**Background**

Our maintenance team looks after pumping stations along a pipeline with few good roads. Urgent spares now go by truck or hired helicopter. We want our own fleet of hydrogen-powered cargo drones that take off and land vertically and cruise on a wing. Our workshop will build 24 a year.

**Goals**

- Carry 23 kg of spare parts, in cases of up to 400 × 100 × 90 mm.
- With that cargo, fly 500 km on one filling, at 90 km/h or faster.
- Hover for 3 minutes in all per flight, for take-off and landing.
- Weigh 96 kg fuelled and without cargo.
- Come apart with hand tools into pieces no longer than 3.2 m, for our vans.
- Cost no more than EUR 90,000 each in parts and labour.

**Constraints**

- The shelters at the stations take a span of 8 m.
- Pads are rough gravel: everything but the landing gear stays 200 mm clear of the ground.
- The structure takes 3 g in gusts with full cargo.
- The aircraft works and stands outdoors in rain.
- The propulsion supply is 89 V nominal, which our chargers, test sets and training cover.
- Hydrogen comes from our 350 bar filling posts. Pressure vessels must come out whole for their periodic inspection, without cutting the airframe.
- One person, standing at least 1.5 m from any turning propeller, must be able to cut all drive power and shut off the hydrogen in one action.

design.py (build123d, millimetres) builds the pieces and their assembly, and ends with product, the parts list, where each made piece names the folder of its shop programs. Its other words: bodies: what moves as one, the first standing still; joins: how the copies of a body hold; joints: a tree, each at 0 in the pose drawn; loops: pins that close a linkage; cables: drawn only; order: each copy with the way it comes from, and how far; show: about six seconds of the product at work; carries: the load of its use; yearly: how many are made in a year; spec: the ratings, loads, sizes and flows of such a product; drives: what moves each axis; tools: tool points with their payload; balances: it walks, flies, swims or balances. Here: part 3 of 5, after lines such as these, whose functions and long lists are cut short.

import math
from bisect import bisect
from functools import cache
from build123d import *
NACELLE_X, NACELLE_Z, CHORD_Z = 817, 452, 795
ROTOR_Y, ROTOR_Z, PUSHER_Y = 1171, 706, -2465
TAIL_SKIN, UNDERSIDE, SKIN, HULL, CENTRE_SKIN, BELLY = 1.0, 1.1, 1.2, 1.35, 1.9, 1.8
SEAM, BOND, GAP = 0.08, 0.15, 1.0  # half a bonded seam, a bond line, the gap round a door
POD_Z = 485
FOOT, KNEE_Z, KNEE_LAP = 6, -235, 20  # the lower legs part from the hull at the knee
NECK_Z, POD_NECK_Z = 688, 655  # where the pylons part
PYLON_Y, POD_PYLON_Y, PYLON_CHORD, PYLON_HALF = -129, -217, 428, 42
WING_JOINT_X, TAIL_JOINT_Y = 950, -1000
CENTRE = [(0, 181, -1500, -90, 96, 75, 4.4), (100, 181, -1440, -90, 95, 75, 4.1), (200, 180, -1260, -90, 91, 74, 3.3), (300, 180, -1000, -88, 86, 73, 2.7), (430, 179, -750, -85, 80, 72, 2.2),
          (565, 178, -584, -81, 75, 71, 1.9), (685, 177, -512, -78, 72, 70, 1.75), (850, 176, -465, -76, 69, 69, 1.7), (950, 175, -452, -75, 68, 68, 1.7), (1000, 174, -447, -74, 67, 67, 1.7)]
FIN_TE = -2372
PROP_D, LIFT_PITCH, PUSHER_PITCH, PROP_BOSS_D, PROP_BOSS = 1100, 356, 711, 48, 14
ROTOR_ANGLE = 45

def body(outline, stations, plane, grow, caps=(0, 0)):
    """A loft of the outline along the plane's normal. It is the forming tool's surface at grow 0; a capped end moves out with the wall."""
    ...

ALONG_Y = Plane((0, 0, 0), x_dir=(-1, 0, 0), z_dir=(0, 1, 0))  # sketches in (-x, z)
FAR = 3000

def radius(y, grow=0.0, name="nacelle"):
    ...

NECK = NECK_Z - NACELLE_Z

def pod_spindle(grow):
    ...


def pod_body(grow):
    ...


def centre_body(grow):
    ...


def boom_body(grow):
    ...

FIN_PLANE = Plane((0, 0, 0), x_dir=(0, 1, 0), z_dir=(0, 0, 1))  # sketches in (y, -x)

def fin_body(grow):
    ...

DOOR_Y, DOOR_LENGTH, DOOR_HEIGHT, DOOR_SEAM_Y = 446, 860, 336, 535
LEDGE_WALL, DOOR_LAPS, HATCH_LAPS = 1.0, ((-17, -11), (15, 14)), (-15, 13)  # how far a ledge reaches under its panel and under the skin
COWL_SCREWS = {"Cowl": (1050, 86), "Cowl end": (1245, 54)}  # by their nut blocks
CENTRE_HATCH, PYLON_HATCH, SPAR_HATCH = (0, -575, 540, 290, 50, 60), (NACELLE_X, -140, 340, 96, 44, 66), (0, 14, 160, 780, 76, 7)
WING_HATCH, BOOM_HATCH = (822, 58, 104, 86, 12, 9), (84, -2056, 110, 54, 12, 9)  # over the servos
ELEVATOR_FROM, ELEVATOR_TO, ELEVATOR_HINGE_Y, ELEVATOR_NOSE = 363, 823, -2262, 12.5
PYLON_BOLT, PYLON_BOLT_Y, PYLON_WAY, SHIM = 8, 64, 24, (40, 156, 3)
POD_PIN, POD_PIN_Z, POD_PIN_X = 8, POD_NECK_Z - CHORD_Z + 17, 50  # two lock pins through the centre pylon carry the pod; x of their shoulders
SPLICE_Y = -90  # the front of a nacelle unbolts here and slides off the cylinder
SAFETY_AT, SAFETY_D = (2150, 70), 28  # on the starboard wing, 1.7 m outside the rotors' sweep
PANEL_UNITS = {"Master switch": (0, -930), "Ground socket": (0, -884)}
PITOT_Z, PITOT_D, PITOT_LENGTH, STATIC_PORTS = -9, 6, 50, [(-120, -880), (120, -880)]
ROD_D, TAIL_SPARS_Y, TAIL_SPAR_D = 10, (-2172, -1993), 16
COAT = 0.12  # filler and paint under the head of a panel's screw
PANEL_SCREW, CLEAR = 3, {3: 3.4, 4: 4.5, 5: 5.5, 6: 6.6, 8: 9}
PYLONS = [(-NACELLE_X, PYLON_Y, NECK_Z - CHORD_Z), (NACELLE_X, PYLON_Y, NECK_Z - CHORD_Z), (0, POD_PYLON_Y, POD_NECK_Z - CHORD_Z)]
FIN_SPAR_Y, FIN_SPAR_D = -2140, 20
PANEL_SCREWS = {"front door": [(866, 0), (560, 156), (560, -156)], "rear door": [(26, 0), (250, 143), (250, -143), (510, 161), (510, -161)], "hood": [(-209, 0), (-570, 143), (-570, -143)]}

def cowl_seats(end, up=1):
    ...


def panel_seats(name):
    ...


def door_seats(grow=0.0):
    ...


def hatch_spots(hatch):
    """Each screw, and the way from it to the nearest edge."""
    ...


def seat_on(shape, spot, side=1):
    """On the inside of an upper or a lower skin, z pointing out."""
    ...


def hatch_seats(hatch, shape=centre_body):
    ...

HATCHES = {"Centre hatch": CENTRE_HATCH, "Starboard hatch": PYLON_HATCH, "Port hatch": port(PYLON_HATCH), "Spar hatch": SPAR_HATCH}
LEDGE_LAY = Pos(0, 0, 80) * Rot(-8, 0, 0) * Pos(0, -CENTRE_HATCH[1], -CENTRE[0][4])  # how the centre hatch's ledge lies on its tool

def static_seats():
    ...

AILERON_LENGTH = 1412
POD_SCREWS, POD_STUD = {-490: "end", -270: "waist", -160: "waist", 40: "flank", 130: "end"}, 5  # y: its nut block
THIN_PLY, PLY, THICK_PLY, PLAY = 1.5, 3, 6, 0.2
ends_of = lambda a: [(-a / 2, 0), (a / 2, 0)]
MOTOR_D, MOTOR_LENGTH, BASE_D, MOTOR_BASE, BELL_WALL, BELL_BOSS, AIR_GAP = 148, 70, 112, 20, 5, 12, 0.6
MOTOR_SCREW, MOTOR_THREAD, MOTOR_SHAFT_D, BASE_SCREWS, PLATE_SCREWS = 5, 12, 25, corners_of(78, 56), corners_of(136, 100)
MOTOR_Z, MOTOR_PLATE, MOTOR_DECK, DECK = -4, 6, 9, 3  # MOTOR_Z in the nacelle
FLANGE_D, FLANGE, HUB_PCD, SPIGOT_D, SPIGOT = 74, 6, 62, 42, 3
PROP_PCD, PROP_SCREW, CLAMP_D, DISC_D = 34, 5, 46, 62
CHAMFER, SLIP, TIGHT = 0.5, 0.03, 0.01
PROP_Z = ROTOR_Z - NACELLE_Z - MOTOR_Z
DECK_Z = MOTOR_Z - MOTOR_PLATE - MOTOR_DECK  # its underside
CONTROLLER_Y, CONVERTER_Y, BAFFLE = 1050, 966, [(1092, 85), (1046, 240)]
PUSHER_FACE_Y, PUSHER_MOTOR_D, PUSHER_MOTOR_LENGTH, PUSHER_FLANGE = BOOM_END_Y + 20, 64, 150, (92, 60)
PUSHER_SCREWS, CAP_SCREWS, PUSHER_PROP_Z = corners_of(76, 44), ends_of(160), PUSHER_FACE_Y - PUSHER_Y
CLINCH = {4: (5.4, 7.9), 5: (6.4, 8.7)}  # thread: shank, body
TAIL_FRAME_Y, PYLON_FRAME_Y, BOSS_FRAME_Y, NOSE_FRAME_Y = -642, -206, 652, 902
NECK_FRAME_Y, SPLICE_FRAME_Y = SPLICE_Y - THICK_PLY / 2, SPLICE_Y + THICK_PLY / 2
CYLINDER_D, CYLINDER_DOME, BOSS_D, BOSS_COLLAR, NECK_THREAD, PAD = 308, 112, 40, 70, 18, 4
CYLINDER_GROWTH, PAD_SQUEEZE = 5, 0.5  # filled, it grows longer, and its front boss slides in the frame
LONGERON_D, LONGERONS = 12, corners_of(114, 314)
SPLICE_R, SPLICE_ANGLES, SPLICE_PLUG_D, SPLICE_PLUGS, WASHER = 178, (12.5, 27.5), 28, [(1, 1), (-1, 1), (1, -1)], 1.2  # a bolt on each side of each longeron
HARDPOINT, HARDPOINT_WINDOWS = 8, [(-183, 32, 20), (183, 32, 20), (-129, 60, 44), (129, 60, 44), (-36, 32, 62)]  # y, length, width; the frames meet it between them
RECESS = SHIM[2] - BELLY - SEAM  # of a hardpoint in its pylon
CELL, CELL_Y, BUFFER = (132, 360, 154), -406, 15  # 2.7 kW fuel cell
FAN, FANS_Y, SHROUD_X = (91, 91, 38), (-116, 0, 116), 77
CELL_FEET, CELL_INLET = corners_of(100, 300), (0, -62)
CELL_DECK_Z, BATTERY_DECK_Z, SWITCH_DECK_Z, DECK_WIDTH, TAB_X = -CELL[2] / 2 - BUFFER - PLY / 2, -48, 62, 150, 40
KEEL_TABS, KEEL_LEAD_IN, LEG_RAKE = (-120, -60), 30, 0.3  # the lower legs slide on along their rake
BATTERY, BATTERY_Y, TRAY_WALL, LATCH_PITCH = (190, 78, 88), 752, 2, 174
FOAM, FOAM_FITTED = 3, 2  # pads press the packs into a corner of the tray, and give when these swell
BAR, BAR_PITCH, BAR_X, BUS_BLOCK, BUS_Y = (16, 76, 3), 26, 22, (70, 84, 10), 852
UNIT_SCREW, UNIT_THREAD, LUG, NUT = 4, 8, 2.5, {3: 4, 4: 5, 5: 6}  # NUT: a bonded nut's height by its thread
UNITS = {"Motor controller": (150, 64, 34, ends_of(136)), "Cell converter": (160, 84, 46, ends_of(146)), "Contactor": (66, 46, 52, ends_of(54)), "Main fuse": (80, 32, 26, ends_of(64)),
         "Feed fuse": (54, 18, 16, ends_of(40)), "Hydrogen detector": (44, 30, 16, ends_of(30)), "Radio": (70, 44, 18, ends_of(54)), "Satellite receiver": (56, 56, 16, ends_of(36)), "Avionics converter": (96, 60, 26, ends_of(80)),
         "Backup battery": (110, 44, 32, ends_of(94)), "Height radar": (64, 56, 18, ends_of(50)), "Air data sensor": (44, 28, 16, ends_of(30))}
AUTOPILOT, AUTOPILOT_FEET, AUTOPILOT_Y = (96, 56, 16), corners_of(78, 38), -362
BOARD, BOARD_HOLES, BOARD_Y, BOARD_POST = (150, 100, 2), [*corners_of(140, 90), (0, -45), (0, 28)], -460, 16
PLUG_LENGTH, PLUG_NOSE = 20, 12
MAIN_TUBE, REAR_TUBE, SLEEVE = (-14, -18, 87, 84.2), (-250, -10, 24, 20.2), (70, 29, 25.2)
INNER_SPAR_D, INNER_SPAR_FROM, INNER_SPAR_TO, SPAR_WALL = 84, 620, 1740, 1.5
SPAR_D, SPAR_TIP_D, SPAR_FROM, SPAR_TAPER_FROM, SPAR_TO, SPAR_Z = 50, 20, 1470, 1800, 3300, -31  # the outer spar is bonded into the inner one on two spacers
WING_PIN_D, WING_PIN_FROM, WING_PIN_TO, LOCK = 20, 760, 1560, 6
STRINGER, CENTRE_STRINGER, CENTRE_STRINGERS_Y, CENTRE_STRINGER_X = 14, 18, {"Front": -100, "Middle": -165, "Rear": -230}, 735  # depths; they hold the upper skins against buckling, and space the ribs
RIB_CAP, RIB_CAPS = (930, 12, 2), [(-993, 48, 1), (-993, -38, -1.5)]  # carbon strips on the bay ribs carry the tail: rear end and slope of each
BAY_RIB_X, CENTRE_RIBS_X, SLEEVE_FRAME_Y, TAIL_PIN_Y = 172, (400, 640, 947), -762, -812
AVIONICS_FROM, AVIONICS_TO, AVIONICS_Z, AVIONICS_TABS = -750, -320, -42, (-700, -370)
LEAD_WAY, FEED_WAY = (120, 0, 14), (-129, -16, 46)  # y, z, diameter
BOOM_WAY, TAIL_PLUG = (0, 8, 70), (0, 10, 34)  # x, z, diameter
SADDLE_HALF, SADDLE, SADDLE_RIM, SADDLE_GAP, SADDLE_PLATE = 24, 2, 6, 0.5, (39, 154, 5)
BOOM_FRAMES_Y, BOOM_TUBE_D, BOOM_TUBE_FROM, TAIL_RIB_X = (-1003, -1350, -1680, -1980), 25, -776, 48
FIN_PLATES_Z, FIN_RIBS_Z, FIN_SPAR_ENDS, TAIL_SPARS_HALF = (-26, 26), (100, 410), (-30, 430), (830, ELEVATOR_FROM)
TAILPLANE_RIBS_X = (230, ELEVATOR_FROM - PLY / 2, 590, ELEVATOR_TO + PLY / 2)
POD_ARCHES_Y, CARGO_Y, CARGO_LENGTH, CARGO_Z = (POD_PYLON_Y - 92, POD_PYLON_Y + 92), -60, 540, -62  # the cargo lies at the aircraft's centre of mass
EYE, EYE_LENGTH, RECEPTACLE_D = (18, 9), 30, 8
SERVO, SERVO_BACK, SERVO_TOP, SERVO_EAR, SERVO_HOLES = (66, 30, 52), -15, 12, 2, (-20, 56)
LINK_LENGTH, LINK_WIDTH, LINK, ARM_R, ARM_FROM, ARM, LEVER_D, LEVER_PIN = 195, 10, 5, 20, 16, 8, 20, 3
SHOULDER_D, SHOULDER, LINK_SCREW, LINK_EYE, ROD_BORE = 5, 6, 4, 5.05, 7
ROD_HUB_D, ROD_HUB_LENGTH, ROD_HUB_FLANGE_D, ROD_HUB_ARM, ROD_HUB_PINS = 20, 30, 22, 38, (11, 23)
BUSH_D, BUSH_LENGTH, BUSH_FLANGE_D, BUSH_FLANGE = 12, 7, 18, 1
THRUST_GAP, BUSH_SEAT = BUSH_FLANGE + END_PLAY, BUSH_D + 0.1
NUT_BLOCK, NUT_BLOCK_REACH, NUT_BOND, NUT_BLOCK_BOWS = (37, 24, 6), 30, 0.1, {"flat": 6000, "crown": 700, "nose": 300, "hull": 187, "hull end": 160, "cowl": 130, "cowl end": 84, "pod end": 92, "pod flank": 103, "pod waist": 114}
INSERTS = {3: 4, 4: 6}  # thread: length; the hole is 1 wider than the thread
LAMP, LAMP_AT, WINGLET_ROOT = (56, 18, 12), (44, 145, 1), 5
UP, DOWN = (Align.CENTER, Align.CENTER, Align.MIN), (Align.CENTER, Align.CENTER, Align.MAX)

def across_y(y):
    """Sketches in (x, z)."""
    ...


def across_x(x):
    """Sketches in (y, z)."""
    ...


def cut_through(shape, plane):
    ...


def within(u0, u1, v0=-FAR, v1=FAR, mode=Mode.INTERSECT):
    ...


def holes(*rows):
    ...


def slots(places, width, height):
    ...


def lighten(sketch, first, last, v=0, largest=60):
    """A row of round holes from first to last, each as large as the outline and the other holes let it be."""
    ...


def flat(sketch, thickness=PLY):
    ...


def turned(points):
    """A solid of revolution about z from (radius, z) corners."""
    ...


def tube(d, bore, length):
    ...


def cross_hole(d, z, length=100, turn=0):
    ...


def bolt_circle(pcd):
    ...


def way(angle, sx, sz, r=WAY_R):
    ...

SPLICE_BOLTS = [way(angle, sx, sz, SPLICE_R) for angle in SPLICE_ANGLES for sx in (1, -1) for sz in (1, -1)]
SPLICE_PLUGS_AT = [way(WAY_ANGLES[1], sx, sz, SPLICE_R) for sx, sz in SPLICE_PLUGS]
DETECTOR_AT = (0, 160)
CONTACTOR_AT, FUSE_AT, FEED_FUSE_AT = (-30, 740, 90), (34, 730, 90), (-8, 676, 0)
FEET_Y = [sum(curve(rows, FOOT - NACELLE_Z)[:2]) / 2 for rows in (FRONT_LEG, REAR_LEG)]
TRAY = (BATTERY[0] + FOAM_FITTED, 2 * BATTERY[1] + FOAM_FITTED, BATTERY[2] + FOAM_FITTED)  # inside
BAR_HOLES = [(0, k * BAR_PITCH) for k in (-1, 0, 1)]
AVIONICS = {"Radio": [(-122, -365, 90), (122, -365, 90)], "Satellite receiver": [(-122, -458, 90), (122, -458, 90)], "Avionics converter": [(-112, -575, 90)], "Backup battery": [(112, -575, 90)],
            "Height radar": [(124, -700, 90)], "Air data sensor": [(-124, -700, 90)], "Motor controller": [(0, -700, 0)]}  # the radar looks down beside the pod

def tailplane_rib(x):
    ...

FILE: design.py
def make_tailplane_middle_rib():
    return tailplane_rib(TAILPLANE_RIBS_X[2])


def make_tailplane_tip_rib():
    return tailplane_rib(TAILPLANE_RIBS_X[3])


def fin_rib(z):
    with BuildSketch() as sketch:
        add(cut_through(fin_body(-BOND), FIN_PLANE.offset(z + PLY / 2)))
        within(FIN_TE + 20, FAR)
        holes((FIN_SPAR_Y, 0, FIN_SPAR_D + PLAY))
        lighten(sketch, -2300, -1800)
    return flat(sketch)


def make_lower_fin_rib():
    return fin_rib(FIN_RIBS_Z[0])


def make_upper_fin_rib():
    return fin_rib(FIN_RIBS_Z[1])


def pod_arch(y):
    with BuildSketch() as sketch:
        add(cut_through(pod_body(-BOND), across_y(y + math.copysign(PLY / 2, y - POD_PYLON_Y))))
        within(-FAR, FAR, 2, POD_NECK_Z - POD_Z - RECESS - HARDPOINT - BOND)
        holes((0, 0, 2 * round(radius(y, 0, "pod") - 18)))
    return flat(sketch)


def make_rear_pod_arch():
    return pod_arch(POD_ARCHES_Y[0])


def make_front_pod_arch():
    return pod_arch(POD_ARCHES_Y[1])


def make_cargo_floor():
    with BuildSketch() as sketch:
        add(cut_through(pod_spindle(-BOND), Plane.XY.offset(CARGO_Z - PLY / 2)))
        within(-FAR, FAR, CARGO_Y - CARGO_LENGTH / 2, CARGO_Y + CARGO_LENGTH / 2)
        with Locations(*((side * 45, CARGO_Y + y) for side in (1, -1) for y in (-160, 0, 160))):
            SlotOverall(30, 6, rotation=90, mode=Mode.SUBTRACT)  # for lashing straps
    return flat(sketch)


# ---- Servo drives

def make_lever():
    with BuildPart() as lever:
        with BuildSketch():
            Circle(LEVER_D / 2)
            with Locations((0, ARM_R / 2)):
                SlotCenterToCenter(ARM_R, LINK_WIDTH + 1, rotation=90)
            holes((0, 0, ROD_D + SLIP), (0, ARM_R, LINK_SCREW))
        extrude(amount=ARM / 2, both=True)
        cross_hole(LEVER_PIN - 2 * TIGHT, 0)
    return lever.part


def make_link():
    with BuildSketch() as sketch:
        SlotCenterToCenter(LINK_LENGTH, LINK_WIDTH)
        holes(*((x, y, LINK_EYE) for x, y in ends_of(LINK_LENGTH)))
    return flat(sketch, LINK)


def make_rod_hub():
    """Bonded on the root rib of a control surface, and pinned twice to its torque rod before the upper skin goes on."""
    with BuildPart() as hub:
        with BuildSketch():
            Circle(ROD_HUB_FLANGE_D / 2)
            with Locations((-ROD_HUB_ARM / 2, 0)):
                SlotCenterToCenter(ROD_HUB_ARM, 10)
        extrude(amount=3)
        Cylinder(ROD_HUB_D / 2, ROD_HUB_LENGTH, align=UP)
        with BuildSketch(Plane.XZ):
            Polygon((0, 0), (0, ROD_HUB_LENGTH / 2), (-ROD_HUB_ARM, 3), (-ROD_HUB_ARM, 0), align=None)
        extrude(amount=1, both=True)
        Hole((ROD_D + PLAY) / 2)
        for z in ROD_HUB_PINS:
            cross_hole(LEVER_PIN, z, turn=90)
    return hub.part


def make_servo_plate():
    """Bonded behind the servo's rib, and tapped for the screws in its lugs."""
    with BuildSketch() as sketch:
        with Locations((sum(SERVO_HOLES) / 2, 0)):
            RectangleRounded(SERVO_HOLES[1] - SERVO_HOLES[0] + 12, SERVO[1] + 10, 6)
        slots([(SERVO_BACK + SERVO[0] / 2, 0)], SERVO[0] + 2 * PLAY, SERVO[1] + 2 * PLAY)
        holes(*((x, 0, PANEL_SCREW) for x in SERVO_HOLES))
    return flat(sketch, DECK)


LEVER_Z = ARM_FROM + ARM / 2
# from and to along the hinge, measured from the lever
ROD_ENDS = {"aileron": (-AILERON_LENGTH - PLY - LEVER_Z - 7, 6), "elevator": (-LEVER_Z - 8, ELEVATOR_TO + 7 - TAIL_RIB_X - PLY / 2 - LEVER_Z)}

ROD_PINS = {"aileron": [-LEVER_Z - 2 * PLY - THRUST_GAP - z for z in ROD_HUB_PINS], "elevator": [ELEVATOR_FROM + THRUST_GAP + PLY / 2 - TAIL_RIB_X - LEVER_Z + z for z in ROD_HUB_PINS]}


def torque_rod(kind):
    first, last = ROD_ENDS[kind]
    with BuildPart() as rod:
        with BuildSketch(Plane.XY.offset(first)):
            Circle(ROD_D / 2)
            Circle(ROD_BORE / 2, mode=Mode.SUBTRACT)
        extrude(amount=last - first)
        cross_hole(LEVER_PIN - 2 * TIGHT, 0)
        for z in ROD_PINS[kind]:
            cross_hole(LEVER_PIN - 2 * TIGHT, z, turn=90)
    return rod.part


def make_aileron_rod():
    return torque_rod("aileron")


def make_elevator_rod():
    return torque_rod("elevator")


def make_servo():
    length, width, height = SERVO
    with BuildPart() as servo:
        with BuildSketch(Plane.XY.offset(SERVO_TOP)):
            with Locations((SERVO_BACK + length / 2, 0)):
                RectangleRounded(length, width, 3)
        extrude(amount=-height)
        with BuildSketch():
            with Locations((sum(SERVO_HOLES) / 2, 0)):
                RectangleRounded(SERVO_HOLES[1] - SERVO_HOLES[0] + 10, width - 4, 3)
        extrude(amount=SERVO_EAR)
        with Locations(*((x, 0) for x in SERVO_HOLES)):
            Hole(CLEAR[PANEL_SCREW] / 2)
        with Locations((0, 0, SERVO_TOP)):
            Hole(4 + SLIP, 10)
    return servo.part


def make_servo_arm():
    with BuildPart() as arm:
        with BuildSketch(Plane.XY.offset(-ARM / 2)):
            Circle(8)
            with Locations((0, ARM_R / 2)):
                SlotCenterToCenter(ARM_R, LINK_WIDTH + 1, rotation=90)
            holes((0, ARM_R, LINK_SCREW))
        extrude(amount=ARM)
        Cylinder(4, LEVER_Z - SERVO_TOP + 9.9, align=DOWN)
    return arm.part


def make_bush():
    bore = ROD_D / 2 + SLIP
    return turned([(bore, BUSH_FLANGE), (BUSH_FLANGE_D / 2, BUSH_FLANGE), (BUSH_FLANGE_D / 2, 0), (BUSH_D / 2, 0), (BUSH_D / 2, BUSH_FLANGE - BUSH_LENGTH), (bore, BUSH_FLANGE - BUSH_LENGTH)])


# ---- Bought parts

def screw(d, length, head_d, head, button=False):
    top = [(head_d / 2, 0.15 * head), (0.42 * head_d, 0.6 * head), (0.25 * head_d, head)] if button else [(head_d / 2, 0.9 * head), (0.45 * head_d, head)]
    with BuildPart() as piece:
        add(turned([(0, -length), (0.38 * d, -length), (d / 2, 0.12 * d - length), (d / 2, 0), (head_d / 2, 0), *top, (0, head)]))
        with BuildSketch(Plane.XY.offset(head)):
            RegularPolygon((0.3 if button else 0.38) * d, 6, major_radius=False)
        extrude(amount=-0.55 * head, mode=Mode.SUBTRACT)
    return piece.part


def cap_screw(d, length):
    return screw(d, length, {3: 5.5, 4: 7, 5: 8.5, 8: 13}[d], d)


def button_screw(d, length):
    return screw(d, length, 1.9 * d, 0.55 * d, True)


def make_shoulder_screw():
    thread, neck, top = LINK_SCREW / 2, 1.5, SHOULDER + 4
    with BuildPart() as piece:
        add(turned([(0, -8), (thread - 0.4, -8), (thread, -7.6), (thread, -2), (neck, -2), (neck, 0), (SHOULDER_D / 2, 0), (SHOULDER_D / 2, SHOULDER), (4.5, SHOULDER), (4.5, top), (0, top)]))
        with BuildSketch(Plane.XY.offset(top)):
            RegularPolygon(1.25, 6, major_radius=False)
        extrude(amount=-2, mode=Mode.SUBTRACT)
    return piece.part


def dowel(d, length):
    c = d / 10
    return turned([(0, 0), (d / 2 - c, 0), (d / 2, c), (d / 2, length - c), (d / 2 - c, length), (0, length)])


def insert(d):
    return turned([(d / 2, 0), (d / 2, -INSERTS[d]), (d / 2 + 0.5, -INSERTS[d]), (d / 2 + 0.5, 0)])


def lock_pin(d, grip, turn=0):
    with BuildPart() as pin:
        add(turned([(0, -grip - 7), (d / 2 - 1, -grip - 7), (d / 2, -grip - 6), (d / 2, 0), (d / 2 + 2, 0), (d / 2 + 2, 3), (3, 3), (3, 17), (0, 17)]))
        with BuildSketch(Plane.XY.offset(3)):
            SlotOverall(32, 12, rotation=turn)
        extrude(amount=11)
        with Locations(*((0, side * (d / 2 - 0.6), -grip - 1.1) for side in (1, -1))):
            Sphere(1.1)
    return pin.part


def pin_outline(d, slotted):
    with BuildSketch(mode=Mode.PRIVATE) as hole:
        SlotOverall(d + 2, d + 0.1) if slotted else Circle((d + 0.1) / 2)
    return hole.sketch


def drilled_tube(d, bore, length, *pins, slotted=False):
    """Both ends are chamfered inside and out, so that it finds its socket or its spigot."""
    c, r, b = (d - bore) / 5, d / 2, bore / 2
    with BuildPart() as piece:
        add(turned([(b + c, 0), (r - c, 0), (r, 3 * c), (r, length - 3 * c), (r - c, length), (b + c, length), (b, length - 3 * c), (b, 3 * c)]))
        for z in pins:
            extrude(Plane.XZ.shift_origin((0, 0, z)) * pin_outline(LOCK, slotted), d, both=True, mode=Mode.SUBTRACT)
    return piece.part


def make_wing_spar():
    ends = [(SPAR_D / 2, SPAR_FROM), (SPAR_D / 2, SPAR_TAPER_FROM), (SPAR_TIP_D / 2, SPAR_TO)]
    return turned(ends + [(r - SPAR_WALL, z) for r, z in ends[::-1]])


def make_rib_cap():
    with BuildPart() as strip:
        Box(*RIB_CAP, align=(Align.MIN, Align.CENTER, Align.CENTER))
    return strip.part


def bonded_nut(d):
    return turned([(d / 2, 0), (1.75 * d, 0), (1.75 * d, 0.8), (0.9 * d, 0.8), (0.9 * d, NUT[d]), (d / 2, NUT[d])])


def clinch_nut(d):
    shank, nut = CLINCH[d]
    return turned([(d / 2, -0.9), (shank / 2, -0.9), (shank / 2, 0), (nut / 2, 0), (nut / 2, 2), (d / 2, 2)])


def make_eye_bolt():
    """The eye's bore lies along x, at the origin."""
    with BuildPart() as bolt:
        Cylinder(PYLON_BOLT / 2, EYE_LENGTH, align=DOWN)
        with BuildSketch(Plane.YZ):
            Circle(EYE[0] / 2)
        extrude(amount=EYE[1] / 2, both=True)
        extrude(Plane.YZ * pin_outline(POD_PIN, True), EYE[1], both=True, mode=Mode.SUBTRACT)
    return bolt.part


def make_receptacle():
    return turned([(POD_STUD / 2, 0), (POD_STUD / 2, -NUT_BLOCK[2]), (RECEPTACLE_D / 2, -NUT_BLOCK[2]), (RECEPTACLE_D / 2, 0)])


def make_quarter_turn_stud():
    with BuildPart() as stud:
        add(turned([(0, -SKIN - NUT_BLOCK[2]), (POD_STUD / 2, -SKIN - NUT_BLOCK[2]), (POD_STUD / 2, 0), (POD_STUD + 1, 0), (POD_STUD + 1, 0.8), (POD_STUD - 2, 2.4), (0, 2.4)]))
        with Locations((0, 0, 1)):
            Box(3 * POD_STUD, 1.6, 2, align=UP, mode=Mode.SUBTRACT)
    return stud.part


CYLINDER_FROM, CYLINDER_TO = SPLICE_Y + SEAM, BOSS_FRAME_Y - PLY / 2 - CYLINDER_GROWTH


def make_cylinder():
    """Along z, the neck at z = 0."""
    length, r, boss, collar = CYLINDER_TO - CYLINDER_FROM, CYLINDER_D / 2, BOSS_D / 2, BOSS_COLLAR / 2
    with BuildPart() as vessel:
        with BuildSketch(Plane.XZ):
            with BuildLine():
                Polyline((collar, 6), (collar, 0), (boss, 0), (boss, -10), (0, -10), (0, length + 10), (boss, length + 10), (boss, length), (collar, length), (collar, length - 6))
                TangentArc((r, length - CYLINDER_DOME), (collar, length - 6), tangent=(0, 1))
                Line((r, length - CYLINDER_DOME), (r, CYLINDER_DOME))
                TangentArc((r, CYLINDER_DOME), (collar, 6), tangent=(0, -1))
            make_face()
        revolve(axis=Axis.Z)
        with BuildSketch(Plane.XZ):
            with Locations((0, length / 2)):
                RectangleRounded(CYLINDER_D - 18, length - 36, CYLINDER_DOME)
            within(0, FAR)
        revolve(axis=Axis.Z, mode=Mode.SUBTRACT)
        Hole(NECK_THREAD / 2)  # M18 x 1.5 at both ends
    return vessel.part


def make_end_relief():
    """The plug of the cylinder's front boss, with its stem along +z: a second thermal relief, next to the batteries."""
    return turned([(0, 18), (NECK_THREAD / 2, 18), (NECK_THREAD / 2, 0), (14, 0), (14, -11), (13, -12), (0, -12)])

def make_regulator():
    """With its stem along +z; the filling port points to +x, the relief device to -x, the valve's coil and the outlet up and down."""
    with BuildPart() as regulator:
        add(turned([(0, 18), (NECK_THREAD / 2, 18), (NECK_THREAD / 2, 0), (16, 0), (16, -12), (25, -16), (25, -56), (14, -66), (14, -76), (0, -76)]))
        for turn, d, length in (((0, 90, 0), 16, 56), ((0, -90, 0), 14, 42), ((-90, 0, 0), 26, 58), ((90, 0, 0), 12, 40)):
            with Locations(Pos(0, 0, -36) * Rot(*turn)):
                Cylinder(d / 2, length, align=UP)
    return regulator.part


def make_fuel_cell():
    width, length, height = CELL
    with BuildPart() as cell:
        Box(*CELL)
        for end in (1, -1):  # ribbed end plates
            with Locations(across_y(end * length / 2)):
                with GridLocations(30, 28, 4, 4):
                    Box(25, 23, 8, mode=Mode.SUBTRACT)
        with Locations(across_x(width / 2)):  # three fans
            with Locations(*((y, 0) for y in FANS_Y)):
                Box(*FAN, align=UP)
                with Locations((0, 0, 6)):
                    add(tube(85, 36, 32), mode=Mode.SUBTRACT)
        with Locations(across_x(-width / 2)):  # pleated filter
            Box(length - 24, height - 24, 14, align=DOWN)
            with Locations((0, 0, -14)):
                with GridLocations(14, 0, 23, 1):
                    Box(6, height - 40, 12, mode=Mode.SUBTRACT)
        with Locations(*((x, y, -height / 2) for x, y in CELL_FEET)):
            Cylinder(UNIT_SCREW / 2, 12, align=UP, mode=Mode.SUBTRACT)
        with Locations(across_y(length / 2) * Pos(*CELL_INLET)):  # hydrogen inlet, for 6 mm tube
            Cylinder(6, 12, align=DOWN)
    return cell.part


def make_buffer():
    with BuildPart() as buffer:
        add(turned([(UNIT_SCREW / 2, 0), (BUFFER / 2, 0), (BUFFER / 2, BUFFER), (UNIT_SCREW / 2, BUFFER), (UNIT_SCREW / 2, BUFFER + 8), (0, BUFFER + 8), (0, UNIT_THREAD), (UNIT_SCREW / 2, UNIT_THREAD)]))
    return buffer.part


def lug_holes(feet):
    with Locations(*feet):
        Hole(CLEAR[UNIT_SCREW] / 2)
        with Locations((0, 0, LUG)):
            Cylinder(4.3, 100, align=UP, mode=Mode.SUBTRACT)


def unit(name):
    """A unit's case with its lugs, and its fins and fan, or studs."""
    length, width, height, feet = UNITS[name]
    with BuildPart() as case:
        with BuildSketch():
            RectangleRounded(length, width, width / 2 - 1 if name == "Satellite receiver" else 4)
        extrude(amount=12 if name == "Contactor" else height)
        if name == "Contactor":
            Cylinder(width / 2 - 2, height - 10, align=UP)
        with Locations((0, 0, height)):
            if "onverter" in name or name == "Motor controller":
                with GridLocations(0, 7, 1, width // 7 - 1):
                    Box(length, 4, 16, mode=Mode.SUBTRACT)
                if length > 100:
                    Box(50, 50, 10, align=DOWN)
                    add(tube(47, 20, 8).moved(Pos(0, 0, -8)), mode=Mode.SUBTRACT)
            elif name == "Contactor":
                with Locations(*ends_of(22)):
                    Cylinder(4, 12, align=DOWN)
            else:
                chamfer(case.edges().group_by(Axis.Z)[-1], 2)
        lug_holes(feet)
    return case.part


def make_autopilot():
    with BuildPart() as pilot:
        with BuildSketch():
            RectangleRounded(*AUTOPILOT[:2], 6)
        extrude(amount=AUTOPILOT[2])
        with BuildSketch(Plane.XY.offset(AUTOPILOT[2])):
            RectangleRounded(39, 39, 4)  # the sensor block
        extrude(amount=16)
        with Locations((0, 0, AUTOPILOT[2])):
            with GridLocations(68, 11, 2, 3):
                Box(14, 6, 10, mode=Mode.SUBTRACT)  # sockets
        lug_holes(AUTOPILOT_FEET)
    return pilot.part


def make_battery():
    with BuildPart() as pack:
        Box(*BATTERY)
        fillet(pack.edges().filter_by(Axis.X), 5)
        with Locations((BATTERY[0] / 2, 0, 28)):
            Box(20, 26, 14)  # socket
    return pack.part


def make_interface_board():
    with BuildPart() as board:
        with BuildSketch():
            RectangleRounded(*BOARD[:2], 3)
            holes(*((x, y, 3.2) for x, y in BOARD_HOLES))
        extrude(amount=BOARD[2])
    return board.part


def make_board_post():
    with BuildPart() as post:
        with BuildSketch():
            RegularPolygon(2.75, 6, major_radius=False)
            holes((0, 0, PANEL_SCREW))
        extrude(amount=BOARD_POST)
    return post.part


def make_lamp():
    with BuildPart() as lamp:
        Box(*LAMP)
        fillet(lamp.edges().filter_by(Axis.X).group_by(Axis.Y)[-1], LAMP[2] / 2 - 1)
    return lamp.part


def socket(d):
    """A round panel socket for a seat of that diameter, its face at z = 0."""
    r = (d - PLAY) / 2
    return turned([(0, -PLUG_LENGTH), (r, -PLUG_LENGTH), (r, 0), (r - 1.5, 0), (r - 2, -0.5), (r - 2, -PLUG_NOSE), (0, -PLUG_NOSE)])


def plug(d):
    r = (d - PLAY) / 2
    return turned([(0, -PLUG_NOSE + 0.5), (r - 2.5, -PLUG_NOSE + 0.5), (r - 2, 1 - PLUG_NOSE), (r - 2, 0), (r, 0), (r, PLUG_LENGTH), (0, PLUG_LENGTH)])


def panel_unit(wall, bore, depth):
    """Flush in a skin, and bonded to it by its flange; its face at z = 0."""
    r, flange = SAFETY_D / 2, -wall - 0.28
    return turned([(0, -36), (r, -36), (r, flange - 2), (r + 4, flange - 2), (r + 4, flange), (r, flange), (r, 0), (bore / 2, 0), (bore / 2, -depth), (0, -depth)])


def make_safety_plug():
    """Its ring stands clear of the wing, edge to the wind, for a gloved finger or a lanyard."""
    with BuildPart() as plug:
        Cylinder(SAFETY_D / 2 - 2, 26, align=DOWN)
        with BuildSketch(Plane.YZ):
            with Locations((0, 16)):
                Circle(19)
                Circle(14, mode=Mode.SUBTRACT)
        extrude(amount=2.5, both=True)
    return plug.part


def make_static_port():
    """Flush in the belly, its face toward +z."""
    r = PITOT_D / 2
    return turned([(0.5, -12), (2, -12), (2, -2), (11, -2), (11, -NUT_BOND), (r, -NUT_BOND), (r, BELLY), (0.5, BELLY)])


# Carbon tubes, bought cut to length: outside, inside, length, then the places of the lock pins' holes
CROSS_TUBE = 2 * WING_JOINT_X - 2
TUBES = {"Longeron": (LONGERON_D, 10, BOSS_FRAME_Y + PLY / 2 - SPLICE_Y), "Rear longeron": (LONGERON_D, 10, SPLICE_Y - TAIL_FRAME_Y + PLY / 2), "Main tube": (*MAIN_TUBE[2:], CROSS_TUBE),
         "Inner spar": (INNER_SPAR_D, INNER_SPAR_D - 2 * SPAR_WALL, INNER_SPAR_TO - INNER_SPAR_FROM), "Rear tube": (*REAR_TUBE[2:], CROSS_TUBE, CROSS_TUBE / 2 - NACELLE_X, CROSS_TUBE / 2 + NACELLE_X),
         "Wing pin": (WING_PIN_D, 17, WING_PIN_TO - WING_PIN_FROM, NACELLE_X - WING_PIN_FROM), "Sleeve": (*SLEEVE[1:], 240, TAIL_PIN_Y - TAIL_JOINT_Y - 1),
         "Boom tube": (BOOM_TUBE_D, 21, BOOM_TUBE_FROM - BOOM_FRAMES_Y[-1] + PLY / 2, TAIL_PIN_Y - BOOM_FRAMES_Y[-1] + PLY / 2),
         "Tail spar": (TAIL_SPAR_D, 13, 2 * TAIL_SPARS_HALF[0]), "Front tail spar": (TAIL_SPAR_D, 13, 2 * TAIL_SPARS_HALF[1]), "Fin spar": (FIN_SPAR_D, 18, FIN_SPAR_ENDS[1] - FIN_SPAR_ENDS[0])}


def carbon_tube(name):
    return drilled_tube(*TUBES[name], slotted=name in ("Boom tube", "Wing pin"))


# ---- Where each copy stands, what it is joined to, and the order of assembly

PLACES, JOINS, ORDER, BODIES = {}, [], [], {"airframe": []}
JOINTS, LOOPS, DRIVES = [], [], []
SIDES, ENDS = {1: "starboard", -1: "port"}, {1: "front", -1: "rear"}
HERE, FLIP, ROLL = Location(), Rot(180, 0, 0), {1: Location(), -1: Rot(0, 180, 0)}
X, Y, Z = Vector(1, 0, 0), Vector(0, 1, 0), Vector(0, 0, 1)
CHORD, POD_AXIS = Pos(0, 0, CHORD_Z), Pos(0, 0, POD_Z)


def listed(vector):
    return [round(v, 4) + 0 for v in vector]


def heading(frame, way):
    return (frame * Pos(way)).position - frame.position


def join(how, copies, others):
    JOINS.extend([a, b, how] for a in copies for b in others)


class Group:
    """What is built aside and then fitted as one. Places and ways are given in its frame."""

    def __init__(self, name, frame=HERE, body=None):
        self.name, self.frame, self.body, self.steps = name, frame, body, []

    def place(self, piece, place, body=None):
        PLACES.setdefault(piece, []).append(self.frame * (Location(place) if isinstance(place, Plane) else place))
        copy = f"{piece}-{len(PLACES[piece])}"
        if body or self.body:
            BODIES.setdefault(body or self.body, []).append(copy)
        return copy

    def step(self, copies, way, travel):
        self.steps.append({"put": copies, "from": listed(way), "travel": travel} if self.steps else {"put": copies})

    def put(self, piece, places, way=None, travel=60, glue=(), press=(), body=None):
        """Each copy comes from that way, or else down its own z."""
        copies = []
        for place in places if isinstance(places, list) else [places]:
            copies.append(self.place(piece, place, body))
            self.step(copies[-1:], heading(self.frame, way) if way else heading(PLACES[piece][-1], Z), travel)
        join("glue", copies, glue)
        join("press", copies, press)
        return copies

    def fit(self, group, way=Z, travel=300):
        ORDER.append({"group": group.name, "steps": group.steps})
        self.step(["@" + group.name], heading(self.frame, way), travel)

    def mount(self, name, face, u, v, turn=0):
        """A unit on a plate's face, screwed through its lugs."""
        place = Location(face) * Pos(u, v) * Rot(0, 0, turn)
        self.put(name, place)
        self.put("Unit screw", [place * Pos(x, y, LUG) for x, y in UNITS[name][3]])

    def nuts(self, d, places, plate, thickness=PLY):
        """Bonded behind a plate, for screws that enter its face at these places."""
        self.put(f"Bonded nut M{d}", [place * Pos(0, 0, -thickness) * FLIP for place in places], travel=20, glue=plate)

    def unit_nuts(self, plate, name, face, u, v, turn=0):
        self.nuts(UNIT_SCREW, [Location(face) * Pos(u, v) * Rot(0, 0, turn) * Pos(*spot) for spot in UNITS[name][3]], plate)

    def equip(self, plate, *unit):
        self.unit_nuts(plate, *unit)
        self.mount(*unit)

    def nut_block(self, kind, seat, toward, skin, nut_piece="Insert M3"):
        place = Location(Plane(seat.origin - seat.z_dir * NUT_BOND, x_dir=toward - seat.z_dir * toward.dot(seat.z_dir), z_dir=seat.z_dir))
        nut = Group(f"{kind.lower()} nut block {len(PLACES.get(kind + ' nut block', [])) + 1}", self.frame * place)
        nut.put(nut_piece, HERE, press=nut.put(kind + " nut block", HERE, glue=skin))  # all inserts are knurled and melted in: a press fit
        self.fit(nut, -seat.z_dir, 20)

    def panel(self, piece, place, seats, way, wall=HULL):
        self.put(piece, place, way, 150)
        self.put("Small screw", [place * Location(seat.offset(wall + COAT)) for seat in seats], travel=20)

    def ledge(self, piece, seats, skin):
        frame = Group(piece.lower(), self.frame)
        frame.put("Insert M3", [seat.offset(-NUT_BOND) for seat in seats], travel=20, press=frame.put(piece, HERE, glue=skin))
        self.fit(frame, -Z, 30)


def hinge(name, moves, place, on="airframe", **more):
    JOINTS.append({"name": name, "type": "hinge", "on": on, "moves": moves, "at": listed(place.position), "axis": listed(heading(place, Z)), **more})


def across_pin(z, length):
    return Pos(-length / 2, 0, z) * Rot(0, 90, 0)


ROTORS = []


def lift_drive(name, frame, turn, prop):
    """Motor, plate and hub, built aside; the rotor waits until the aircraft is complete."""
    drive, spin = Group(name + " drive", frame), Rot(0, 0, turn)
    parts = [drive.place("Lift motor stator", HERE), drive.place("Lift motor bell", spin, name)]
    drive.step(parts, Z, 0)
    drive.put("Motor plate", Pos(0, 0, -MOTOR_PLATE / 2), -Z)
    drive.put("Motor screw", [Pos(x, y, -MOTOR_PLATE) * FLIP for x, y in BASE_SCREWS])
    hub = spin * Pos(0, 0, MOTOR_LENGTH)
    drive.put("Hub", hub, body=name)
    drive.put("Motor screw", [hub * Pos(x, y, FLANGE) for x, y in bolt_circle(HUB_PCD)], travel=220, body=name)
    turns(name, frame * spin * Pos(0, 0, PROP_Z), parts, prop, LIFT_RATING)
    return drive


def turns(name, place, parts, prop, rating):
    hinge(name, name, place)
    DRIVES.append({"joint": name, "by": parts, **rating})
    ROTORS.append((name, place, prop))


def fit_propeller(whole, name, place, prop):
    if name != "pusher":
        whole.put("Hub disc", place * Pos(0, 0, -(PROP_BOSS + DECK) / 2), body=name)
    whole.put(prop, place * (FLIP if name == "pusher" else HERE), heading(place, Z), body=name)
    whole.put("Clamp plate", place * Pos(0, 0, (PROP_BOSS + DECK) / 2), body=name)
    whole.put("Propeller screw", [place * Pos(x, y, PROP_BOSS / 2 + DECK) for x, y in bolt_circle(PROP_PCD)], body=name)


# N m and degrees a second. With full cargo, hover takes 17 to 19 N m at 3300 rpm, and cruise at 103 km/h 14 to 15 N m at 2750 rpm.
LIFT_RATING, PUSHER_RATING = {"rated": 21, "peak": 29, "speed": 6 * 3900}, {"rated": 18, "peak": 24, "speed": 6 * 3400}
SERVO_RATING, AILERON_THROW, ELEVATOR_THROW = {"rated": 4, "peak": 8, "speed": 300}, 20, 25
TRAY_Z, BUS_Z = BATTERY_DECK_Z + PLY / 2 + TRAY_WALL + TRAY[2] / 2, SWITCH_DECK_Z + PLY / 2
level = lambda z: Plane.XY.offset(z)


def switch_deck(name, frame):
    group = Group(name + " switch deck", frame)
    deck = group.put("Switch deck", level(SWITCH_DECK_Z))
    for piece, place in (("Contactor", CONTACTOR_AT), ("Main fuse", FUSE_AT), ("Feed fuse", FEED_FUSE_AT)):
        group.equip(deck, piece, level(BUS_Z), *place)
    insulator = group.put("Bus block", Pos(0, BUS_Y, BUS_Z), glue=deck)
    for x in (-BAR_X, BAR_X):
        bar = Group(f"{name} bus bar {x}", frame * Pos(x, BUS_Y, BUS_Z + BUS_BLOCK[2]))
        copper = bar.put("Bus bar", Pos(0, 0, BAR[2] / 2), glue=insulator)
        bar.put("Clinch nut M5", [Pos(*spot) * FLIP for spot in BAR_HOLES], press=copper)
        bar.put("Spring washer", [Pos(*spot, BAR[2]) for spot in BAR_HOLES])
        bar.put("Terminal screw", [Pos(*spot, BAR[2] + WASHER) for spot in BAR_HOLES])
        group.fit(bar, Z, 60)
    return group, deck


def keel_and_decks(section, end, carrier):
    """What carries one lift drive and one leg; gives the pieces to which the shells are bonded, and the leg."""
    piece, top = ENDS[end].capitalize(), level(DECK_Z + PLY)
    group = Group(section.name + " keel", section.frame)
    keel = group.put(piece + " keel", across_x(0), glue=carrier)
    deck = group.put(piece + " motor deck", level(DECK_Z + MOTOR_DECK / 2), glue=keel)
    group.nuts(MOTOR_SCREW, [Pos(x, end * ROTOR_Y + y, DECK_Z + MOTOR_DECK) for x, y in PLATE_SCREWS], deck, MOTOR_DECK)
    shelf = group.put(piece + " shelf", level(DECK_Z + PLY / 2), glue=keel)
    group.unit_nuts(shelf, "Motor controller", top, 0, end * CONTROLLER_Y)
    if end > 0:
        group.unit_nuts(shelf, "Cell converter", top, 0, CONVERTER_Y)
    leg = group.put(piece + " leg", HERE, Vector(0, -LEG_RAKE, -1).normalized(), 280, glue=keel)
    group.put("Foot pad", Pos(0, FEET_Y[end < 0], FOOT / 2 - NACELLE_Z), -Z, 20, glue=keel + leg)
    section.fit(group, Y * end)
    return keel + deck + shelf + leg


def close(section, end, side, inside):
    """Bonds on both shells; then the drive, its controller and the converter go in from above, under the cowl."""
    shells = {}
    for half in SIDES:
        piece = f"{'Right' if half > 0 else 'Left'} {'rear' if end < 0 else 'door' if half == side else 'front'} shell"
        group = Group(f"{SIDES[side]} {piece.lower()}", section.frame * ROLL[half])
        shells[half] = group.put(piece, ROLL[half], glue=inside + shells.get(-half, []))
        for kind, seat in zip(COWL_SCREWS, cowl_seats(end, half)):
            group.nut_block(kind, seat, seat.y_dir * -half * math.copysign(1, seat.y_dir.Z), shells[half])
        if end < 0:
            for (y, z), seat in zip(PANEL_SCREWS["hood"], panel_seats("hood")):
                group.nut_block("Hull" if z else "Hull end", seat, Z * z if z else seat.x_dir, shells[half])
        elif half == side:
            group.nuts(PANEL_SCREW, map(Location, door_seats()), group.put("Door ledge", HERE, -X, 150, glue=shells[half]), BOND + LEDGE_WALL + NUT_BOND)
        section.fit(group, X * half)
    top = level(DECK_Z + PLY)
    if end > 0:
        place = Pos(0, CONVERTER_Y, DECK_Z + PLY)
        section.steps.append({"put": [section.place("Cell converter", place)], "path": [[0, 70, 0], [0, 0, 300]]})
        section.put("Unit screw", [place * Pos(*spot, LUG) for spot in UNITS["Cell converter"][3]])
    section.mount("Motor controller", top, 0, end * CONTROLLER_Y)
    motor = Pos(0, end * ROTOR_Y, MOTOR_Z)
    section.fit(lift_drive(f"{SIDES[side]} {ENDS[end]} rotor", section.frame * motor, -side * ROTOR_ANGLE, "Left-hand rotor" if side == end else "Right-hand rotor"))
    section.put("Plate screw", [motor * Pos(*spot) for spot in PLATE_SCREWS], travel=300)
    section.put(ENDS[end].capitalize() + " cowl", HERE, Z, 260)
    section.put("Small screw", [handed(half, seat, True).offset(HULL + COAT) for half in SIDES for seat in cowl_seats(end)], travel=20)
    return shells


def nacelle_front(side, frame, cylinder):
    """Batteries, switchgear, front drive and front leg, round the cylinder but not bonded to it."""
    name, outboard = SIDES[side], Rot(0, 0, 90 - side * 90)
    front, facing_door = Group(name + " nacelle front", frame), lambda y: Pos(0, y, 0) * outboard * Location(across_y(0))
    frames = front.put("Splice frame", across_y(SPLICE_FRAME_Y))
    front.nuts(MOTOR_SCREW, [Location(across_y(SPLICE_Y)) * Pos(*spot) for spot in SPLICE_BOLTS], frames, THICK_PLY)
    front.put("Splice plug", [Pos(x, 0, z) * Location(ALONG_Y.offset(SPLICE_Y)) for x, z in SPLICE_PLUGS_AT], glue=frames)
    tubes = front.put("Longeron", [Pos(x, 0, z) * Location(ALONG_Y.offset(SPLICE_Y)) for x, z in LONGERONS], Y, 60, glue=frames)
    frames += front.put("Door frame", facing_door(DOOR_SEAM_Y), Y, 200, glue=tubes)
    front.put("Cylinder pad", across_y(DOOR_SEAM_Y), Y, 200, glue=frames[-1:], press=cylinder)
    frames += front.put("Boss frame", facing_door(BOSS_FRAME_Y), Y, glue=tubes)

    rack, tray_place = Group(name + " battery deck", frame), Pos(side * FOAM_FITTED / 2, BATTERY_Y, TRAY_Z) * outboard
    battery_deck = rack.put("Battery deck", level(BATTERY_DECK_Z))
    mouth = [tray_place * Location(across_x(TRAY[0] / 2)) * Pos(*spot) for spot in ends_of(LATCH_PITCH)]
    tray = rack.put("Battery tray", tray_place, glue=battery_deck)
    rack.put("Insert M4", mouth, press=tray)
    pads = [Pos(x, 0, (TRAY[2] - FOAM) / 2) * Rot(0, 0, 90) for x in (-85, 85)] + [Location(across_y((TRAY[1] - FOAM) / 2)) * Pos(0, z) for z in (-33, 33)]
    rack.put("Battery pad", [tray_place * pad for pad in pads], X * side, 200, glue=tray)
    front.fit(rack, Y)
    switchgear, top_deck = switch_deck(name, frame)
    front.fit(switchgear, Y)
    frames += front.put("Nose frame", across_y(NOSE_FRAME_Y), Y)
    join("glue", battery_deck + top_deck, frames[-2:])
    close(front, 1, side, frames + keel_and_decks(front, 1, frames[-1:]))

    front.put("Battery", [tray_place * Pos(-FOAM_FITTED / 2, (k * BATTERY[1] - FOAM_FITTED) / 2, -FOAM_FITTED / 2) for k in (1, -1)], X * side, 320)
    latch = Group(name + " battery latch", frame * tray_place)
    strap = latch.put("Battery latch", across_x((TRAY[0] + DECK) / 2))
    latch.put("Battery pad", across_x((TRAY[0] - FOAM) / 2), -X, glue=strap)
    front.fit(latch, X * side, 150)
    front.put("Unit screw", [seat * Pos(0, 0, DECK) for seat in mouth], travel=150)
    for door in ("front door", "rear door"):
        front.panel(door.capitalize(), ROLL[side], panel_seats(door), X * side)
    return front


def nacelle(side):
    """To take the cylinder out: unbolt the nacelle from the wing, undo eight bolts, draw the front off, and unscrew the regulator."""
    name, frame = SIDES[side], Pos(side * NACELLE_X, 0, NACELLE_Z)
    hull = Group(name + " nacelle", frame)
    frames = hull.put("Neck frame", across_y(NECK_FRAME_Y))
    seats = [Location(across_y(SPLICE_Y - THICK_PLY)) * Pos(*spot) for spot in SPLICE_BOLTS]
    hull.put("Wide washer", seats, travel=20, glue=frames)
    hull.put("Splice socket", [Pos(x, 0, z) * Location(ALONG_Y.offset(SPLICE_Y)) for x, z in SPLICE_PLUGS_AT], glue=frames)
    tubes = hull.put("Rear longeron", [Pos(x, 0, z) * Location(across_y(SPLICE_Y)) for x, z in LONGERONS], -Y, 60, glue=frames)
    cylinder = hull.put("Cylinder", ALONG_Y.offset(CYLINDER_FROM))
    hull.put("Regulator", ALONG_Y.offset(CYLINDER_FROM - 10), -Y)
    hull.put("End relief", across_y(CYLINDER_TO + 10), Y)
    arch = Group(name + " pylon frame", frame)
    frames += arch.put("Pylon frame", across_y(PYLON_FRAME_Y), glue=tubes)
    arch.equip(frames[-1:], "Hydrogen detector", across_y(PYLON_FRAME_Y - PLY / 2), *DETECTOR_AT)
    hull.fit(arch, -Y, 500)

    stack, feet = Group(name + " cell deck", frame), [Pos(x, CELL_Y + y, CELL_DECK_Z) for x, y in CELL_FEET]
    stack.put("Fuel cell", Pos(0, CELL_Y, 0))
    stack.put("Buffer", [foot * Pos(0, 0, PLY / 2) for foot in feet], -Z)
    cell_deck = stack.put("Cell deck", level(CELL_DECK_Z), -Z, glue=frames[-1:])
    stack.put("Unit screw", [foot * Pos(0, 0, -PLY / 2) * FLIP for foot in feet])
    hull.fit(stack, -Y, 480)
    frames += hull.put("Tail frame", across_y(TAIL_FRAME_Y), -Y, glue=cell_deck + tubes)
    hull.put("Fan shroud", across_x(SHROUD_X), X, 200, glue=frames[-2:])
    inside = frames + keel_and_decks(hull, -1, frames[-1:])
    hardpoint = hull.put("Hardpoint", Pos(0, PYLON_Y, NECK - RECESS), glue=frames[:2])
    hull.put("Pylon socket", Pos(0, PYLON_Y, NECK - RECESS), glue=hardpoint)
    hull.put("Pylon shim", Pos(0, PYLON_Y, NECK - RECESS + SHIM[2] / 2), glue=hardpoint)
    shells = close(hull, -1, side, inside + hardpoint)

    hull.fit(nacelle_front(side, frame, cylinder), Y, 800)
    for seat, (x, z) in zip(seats, SPLICE_BOLTS):  # in through a duct, and forward through the pylon frame on the driver
        hull.steps.append({"put": [hull.place("Plate screw", seat * Pos(0, 0, WASHER))], "path": [[0, -290, 0], [0, 0, -math.copysign(40, z)], [300 if x > SHROUD_X else -300, 0, 0]]})
    for half in SIDES:
        hull.put("Duct ramp", ROLL[half], X * half, 150, glue=shells[half] + frames[-1:])
        hull.panel("Duct hood", ROLL[half], panel_seats("hood"), X * half)
    return hull


def avionics():
    group, top = Group("avionics", CHORD), AVIONICS_Z + PLY / 2
    deck = group.put("Avionics deck", level(AVIONICS_Z))
    for name, places in AVIONICS.items():
        for place in places:
            group.equip(deck, name, level(top), *place)
    feet = [Pos(x, AUTOPILOT_Y + y, top) for x, y in AUTOPILOT_FEET]
    group.nuts(UNIT_SCREW, feet, deck)
    group.put("Buffer", [foot * Pos(0, 0, BUFFER) * FLIP for foot in feet], Z)
    group.put("Autopilot", Pos(0, AUTOPILOT_Y, top + BUFFER))
    group.put("Unit screw", [foot * Pos(0, 0, BUFFER + LUG) for foot in feet])
    posts = [Pos(x, BOARD_Y + y, top) for x, y in BOARD_HOLES]
    for post in posts:
        group.put("Board post", post)
        group.put("Small screw", post * Pos(0, 0, -PLY) * FLIP)
    group.put("Interface board", Pos(0, BOARD_Y, top + BOARD_POST))
    group.put("Small screw", [post * Pos(0, 0, BOARD_POST + BOARD[2]) for post in posts])
    return group, deck


def centre_wing():
    wing = Group("centre wing", CHORD)
    saddles, tubes = wing.put("Right pod saddle", HERE), []
    for piece, (y, z, *_) in (("Main tube", MAIN_TUBE), ("Rear tube", REAR_TUBE)):
        tubes += wing.put(piece, across_x(1 - WING_JOINT_X) * Pos(y, z), X, 1100, glue=saddles)
    saddles += wing.put("Left pod saddle", HERE, -X, 1000, glue=tubes)
    ribs = wing.put("Bay rib", across_x(BAY_RIB_X), X, 850, glue=tubes)
    group, deck = avionics()
    wing.fit(group, -X)
    frames = wing.put("Sleeve frame", across_y(SLEEVE_FRAME_Y), -X, 400)
    ribs += wing.put("Bay rib", across_x(-BAY_RIB_X), -X, 850, glue=tubes)
    frames += wing.put("Joint frame", across_y(TAIL_JOINT_Y + 1 + PLY / 2), -Y)
    join("glue", deck + frames, ribs)
    for side, rib in zip(SIDES, ribs):
        wing.put("Rib cap", [Location(across_x(side * (BAY_RIB_X + (PLY + RIB_CAP[2]) / 2))) * Pos(y, z) * Rot(0, 0, slope) for y, z, slope in RIB_CAPS], X * side, 20, glue=[rib])
    wing.put("Tail socket", Location(across_y(TAIL_JOINT_Y)) * Pos(*TAIL_PLUG[:2]), glue=frames[-1:])
    wing.put("Sleeve", [Pos(side * SLEEVE[0], 0, 0) * Location(ALONG_Y.offset(TAIL_JOINT_Y + 1)) for side in SIDES], -Y, 300, glue=frames)
    for side in SIDES:
        for piece, x in zip(("Inner centre rib", "Outer centre rib"), CENTRE_RIBS_X):
            ribs += wing.put(piece, across_x(side * x), X * side, 600, glue=tubes)
        for hand in ("Left", "Right")[::side]:
            saddles += wing.put(hand + " nacelle saddle", Pos(side * NACELLE_X, 0, 0), X * side, 200, glue=tubes)
        ribs += wing.put("Joint rib", across_x(side * CENTRE_RIBS_X[2]), X * side, glue=tubes)
        wing.put("Wing socket", ROLL[side] * Location(across_x(WING_JOINT_X)) * Pos(*LEAD_WAY[:2]), glue=ribs[-1:])
    for (x, y, z), pair in zip(PYLONS, (saddles[4:], saddles[2:4], saddles[:2])):
        if x:
            pair += wing.put("Saddle plate", Pos(x, y, z + BELLY + SEAM + SADDLE + SADDLE_PLATE[2] / 2), -Y, 300, glue=pair)
        wing.put("Pylon plug", Pos(x, y, z - RECESS), -Z, glue=pair)  # it mates as the pylon closes
    crossed = [rib for rib in ribs if not rib.startswith("Joint")]
    stringers = sum((wing.put(piece + " centre stringer", across_y(y), Z, glue=crossed) for piece, y in CENTRE_STRINGERS_Y.items()), [])
    lower = wing.put("Centre lower skin", HERE, -Z, 300, glue=ribs + frames)
    for (x, y, z), pair in zip(PYLONS, (saddles[4:], saddles[2:4], saddles[:2])):
        wing.put("Nacelle stub" if x else "Pod stub", Pos(x, y, 0), -Z, 100, glue=lower + pair)
    seat = wing.put("Pitot block", HERE, Z, 100, glue=lower)
    wing.put("Pitot tube", Pos(0, 0, PITOT_Z) * Location(ALONG_Y.offset(CENTRE[0][1] + 2 - PITOT_LENGTH)), Y, 80, glue=seat)
    for seat in static_seats():
        wing.put("Static port", seat, -seat.z_dir, 20, glue=lower)
    windows = sum((wing.put(name.capitalize() + " window", HERE, Z, 100, glue=lower) for name in SIDES.values()), [])
    top = Group("centre upper skin", CHORD)
    upper = top.put("Centre upper skin", HERE, glue=ribs + frames[1:] + lower + stringers + windows)
    for hatch in list(HATCHES.values())[1:]:
        for (_, toward), seat in zip(hatch_spots(hatch), hatch_seats(hatch)):
            top.nut_block({0: "Flat", 1: "Nose", -1: "Crown"}[toward[1]], seat, Vector(toward), upper)
    ledge = top.put("Hatch ledge", LEDGE_LAY.inverse(), -Z, glue=upper)
    top.nuts(PANEL_SCREW, map(Location, hatch_seats(CENTRE_HATCH)), ledge, BOND + LEDGE_WALL + NUT_BOND)
    top.put("Hatch seal", HERE, glue=ledge)
    for piece, spot in PANEL_UNITS.items():
        seat = seat_on(centre_body, spot)
        top.put(piece, seat.offset(CENTRE_SKIN), -seat.z_dir, 20, glue=upper)
    wing.fit(top)
    return wing


def servo_drive(group, name, rib, face, up, throw, piece, hub):
    """face: on the servo's rib at the hinge, z away from the rib and x forward; up: 1 if its y points up. The surface is in place, still open."""
    upright, shaft = Rot(0, 0, 90 - up * 90), face * Pos(LINK_LENGTH, 0, 0)
    group.put("Servo plate", shaft * Pos(0, 0, -PLY - DECK / 2), -heading(face, Z), 10, glue=[rib])
    parts = [group.place("Servo", shaft), group.place("Servo arm", shaft * Pos(0, 0, LEVER_Z) * upright, name + " arm")]
    group.step(parts, heading(group.frame * face, Z), 50)
    group.put("Small screw", [shaft * Pos(x, 0, SERVO_EAR) for x in SERVO_HOLES], travel=20)
    lever_place = face * Pos(0, 0, LEVER_Z) * upright
    tipward = heading(face, Z) * math.copysign(1, sum(ROD_ENDS[piece]))
    lever = group.put("Lever", lever_place, Z, body=name)
    rod = group.put(piece.capitalize() + " rod", lever_place, tipward, 1500, glue=hub, body=name)
    group.put("Lever pin", [lever_place * Rot(0, 0, 90) * across_pin(z, ROD_HUB_D) for z in ROD_PINS[piece]], heading(face, Y) * up, 25, press=rod, body=name)
    group.put("Lever pin", lever_place * across_pin(0, LEVER_D), -heading(face, X), 25, press=lever + rod, body=name)
    eyes = [face * Pos(x, up * ARM_R, ARM_FROM + ARM) for x in (0, LINK_LENGTH)]
    group.put("Link", eyes[0] * Pos(LINK_LENGTH / 2, 0, SHOULDER / 2), Z, body=name + " link")
    for eye, body in zip(eyes, (name, name + " arm")):
        group.put("Link screw", eye, travel=20, body=body)
    along = lambda place: group.frame * place * (HERE if heading(group.frame * place, Z).X > 0 else FLIP)
    hinge(name, name, along(face), range=[-throw, throw])
    hinge(name + " arm", name + " arm", along(shaft))
    hinge(name + " link", name + " link", along(eyes[1]), on=name + " arm")
    LOOPS.append({"between": [name + " link", name], "at": listed(along(eyes[0]).position), "axis": listed(heading(along(eyes[0]), Z))})
    DRIVES.append({"joint": name, "by": parts, **SERVO_RATING})


def control_surface(name, frame, lower_skin, ribs):
    """lower_skin and ribs: (piece, place), the root rib first. Gives the open surface, what its upper skin is bonded to, and its hub."""
    group = Group(name, frame, name)
    lower = group.put(*lower_skin)
    inner = sum((group.put(piece, place, Z, glue=lower) for piece, place in ribs), [])
    return group, lower + inner, group.put("Rod hub", ribs[0][1] * Pos(0, 0, PLY / 2), Z, glue=inner[:1])

def tail():
    boom = Group("tail", CHORD)
    frames = boom.put("First boom frame", across_y(BOOM_FRAMES_Y[0]))
    boom.put("Tail plug", Location(across_y(TAIL_JOINT_Y)) * Pos(*TAIL_PLUG[:2]), glue=frames)
    tubes = boom.put("Boom tube", [Pos(side * SLEEVE[0], 0, 0) * Location(ALONG_Y.offset(BOOM_FRAMES_Y[-1] - PLY / 2)) for side in SIDES], -Y, 300, glue=frames)
    for piece, y in zip(("Second", "Third", "Last"), BOOM_FRAMES_Y[1:]):
        frames += boom.put(piece + " boom frame", across_y(y), -Y, 700, glue=tubes)
    box = Group("tail box", CHORD)
    ribs = box.put("Tail rib", across_x(TAIL_RIB_X))
    plates = box.put("Fin plate", [Pos(0, FIN_SPAR_Y, z) for z in FIN_PLATES_Z], -X)
    ribs += box.put("Tail rib", across_x(-TAIL_RIB_X), -X)
    join("glue", ribs, plates + frames[-1:])
    boom.fit(box, -Y)
    spars = sum((boom.put(piece, across_x(-half) * Pos(y, 0), X, 1000, glue=ribs) for piece, y, half in zip(("Tail spar", "Front tail spar"), TAIL_SPARS_Y, TAIL_SPARS_HALF)), [])
    spanwise = {}
    for side, rib in zip(SIDES, ribs):
        name, roll = SIDES[side] + " elevator", ROLL[side]
        spanwise[side] = sum((boom.put(f"Tailplane {piece} rib", across_x(side * x), X * side, 650, glue=spars[:1 + (x < TAIL_SPARS_HALF[1])]) for piece, x in zip(("root", "hinge", "middle", "tip"), TAILPLANE_RIBS_X)), [])
        on_hinge = lambda x: roll * Location(across_x(x)) * Pos(ELEVATOR_HINGE_Y, 0)
        for place, seat in ((on_hinge(TAIL_RIB_X + PLY / 2), rib), (on_hinge(ELEVATOR_FROM), spanwise[side][1]), (on_hinge(ELEVATOR_TO) * FLIP, spanwise[side][3])):
            boom.put("Bush", place, travel=20, glue=[seat])
        middle, reach = Pos(side * (ELEVATOR_FROM + ELEVATOR_TO) / 2, ELEVATOR_HINGE_Y, 0), (ELEVATOR_TO - ELEVATOR_FROM) / 2 - THRUST_GAP - PLY / 2
        elevator, inner, hub = control_surface(name, CHORD * middle, ("Elevator skin", ROLL[-1]), [("Elevator rib", roll * Location(across_x(x))) for x in (-reach, 0, reach)])
        boom.fit(elevator, -Y, 120)
        servo_drive(boom, name, rib, on_hinge(TAIL_RIB_X + PLY / 2), side, ELEVATOR_THROW, "elevator", hub)
        boom.put("Elevator skin", middle, Z, glue=inner, body=name)
    face = Location(across_y(PUSHER_FACE_Y))
    wall = Group("pusher bulkhead", CHORD * face)
    bulkhead = wall.put("Pusher bulkhead", Pos(0, 0, -DECK / 2), glue=ribs)
    for d, spots in ((MOTOR_SCREW, PUSHER_SCREWS), (UNIT_SCREW, CAP_SCREWS)):
        wall.put(f"Clinch nut M{d}", [Pos(*spot, -DECK) * FLIP for spot in spots], press=bulkhead)
    boom.fit(wall, -Y, 60)
    inside = frames + ribs + bulkhead
    lower = boom.put("Boom lower skin", HERE, -Z, 200, glue=inside)
    top, seats = Group("boom upper skin", CHORD), {side: [handed(side, seat, True) for seat in hatch_seats(BOOM_HATCH, boom_body)] for side in SIDES}
    upper = top.put("Boom upper skin", HERE, glue=inside + lower)
    for side, name in SIDES.items():
        top.ledge(name.capitalize() + " boom ledge", seats[side], upper)
    boom.fit(top, Z, 200)
    for side in SIDES:
        root = {1: upper, -1: []}  # the upper skins are bonded to the boom; a fillet of filler closes the joint of the lower ones
        first = boom.put("Tailplane skin A", ROLL[side], Z * side, 150, glue=spanwise[side] + root[side])
        boom.put("Tailplane skin B", ROLL[-side], -Z * side, 150, glue=spanwise[side] + first + root[-side])
    fin_spar = boom.put("Fin spar", Pos(0, FIN_SPAR_Y, FIN_SPAR_ENDS[0]), Z, 150, glue=plates)
    fin_ribs = sum((boom.put(piece + " fin rib", FIN_PLANE.offset(z), Z, 400, glue=fin_spar) for piece, z in zip(("Lower", "Upper"), FIN_RIBS_Z)), [])
    first = boom.put("Starboard fin skin", HERE, X, 100, glue=fin_ribs + upper)
    boom.put("Port fin skin", HERE, -X, 100, glue=fin_ribs + upper + first)
    for side, name in SIDES.items():
        boom.panel(name.capitalize() + " boom hatch", HERE, seats[side], Z, TAIL_SKIN)
    spin = face * Rot(0, 0, -ROTOR_ANGLE)
    parts = [boom.place("Pusher motor case", face), boom.place("Pusher motor output", spin, "pusher")]
    boom.step(parts, -Y, 200)
    boom.put("Motor screw", [face * Pos(*spot, FLANGE) for spot in PUSHER_SCREWS])
    boom.put("Tail cap", HERE, -Y)
    boom.put("Unit screw", [face * Pos(*spot, DECK) for spot in CAP_SCREWS])
    turns("pusher", CHORD * spin * Pos(0, 0, PUSHER_PROP_Z), parts, "Pusher propeller", PUSHER_RATING)
    return boom


def handed(side, plane, seat=False):
    """The place of a flat piece, or a screw's seat, on either side, from its plane on the starboard one."""
    mirrored = lambda v: Vector(side * v.X, v.Y, v.Z)
    return Plane(mirrored(plane.origin), x_dir=mirrored(plane.x_dir), z_dir=mirrored(plane.z_dir) * (1 if seat else side))
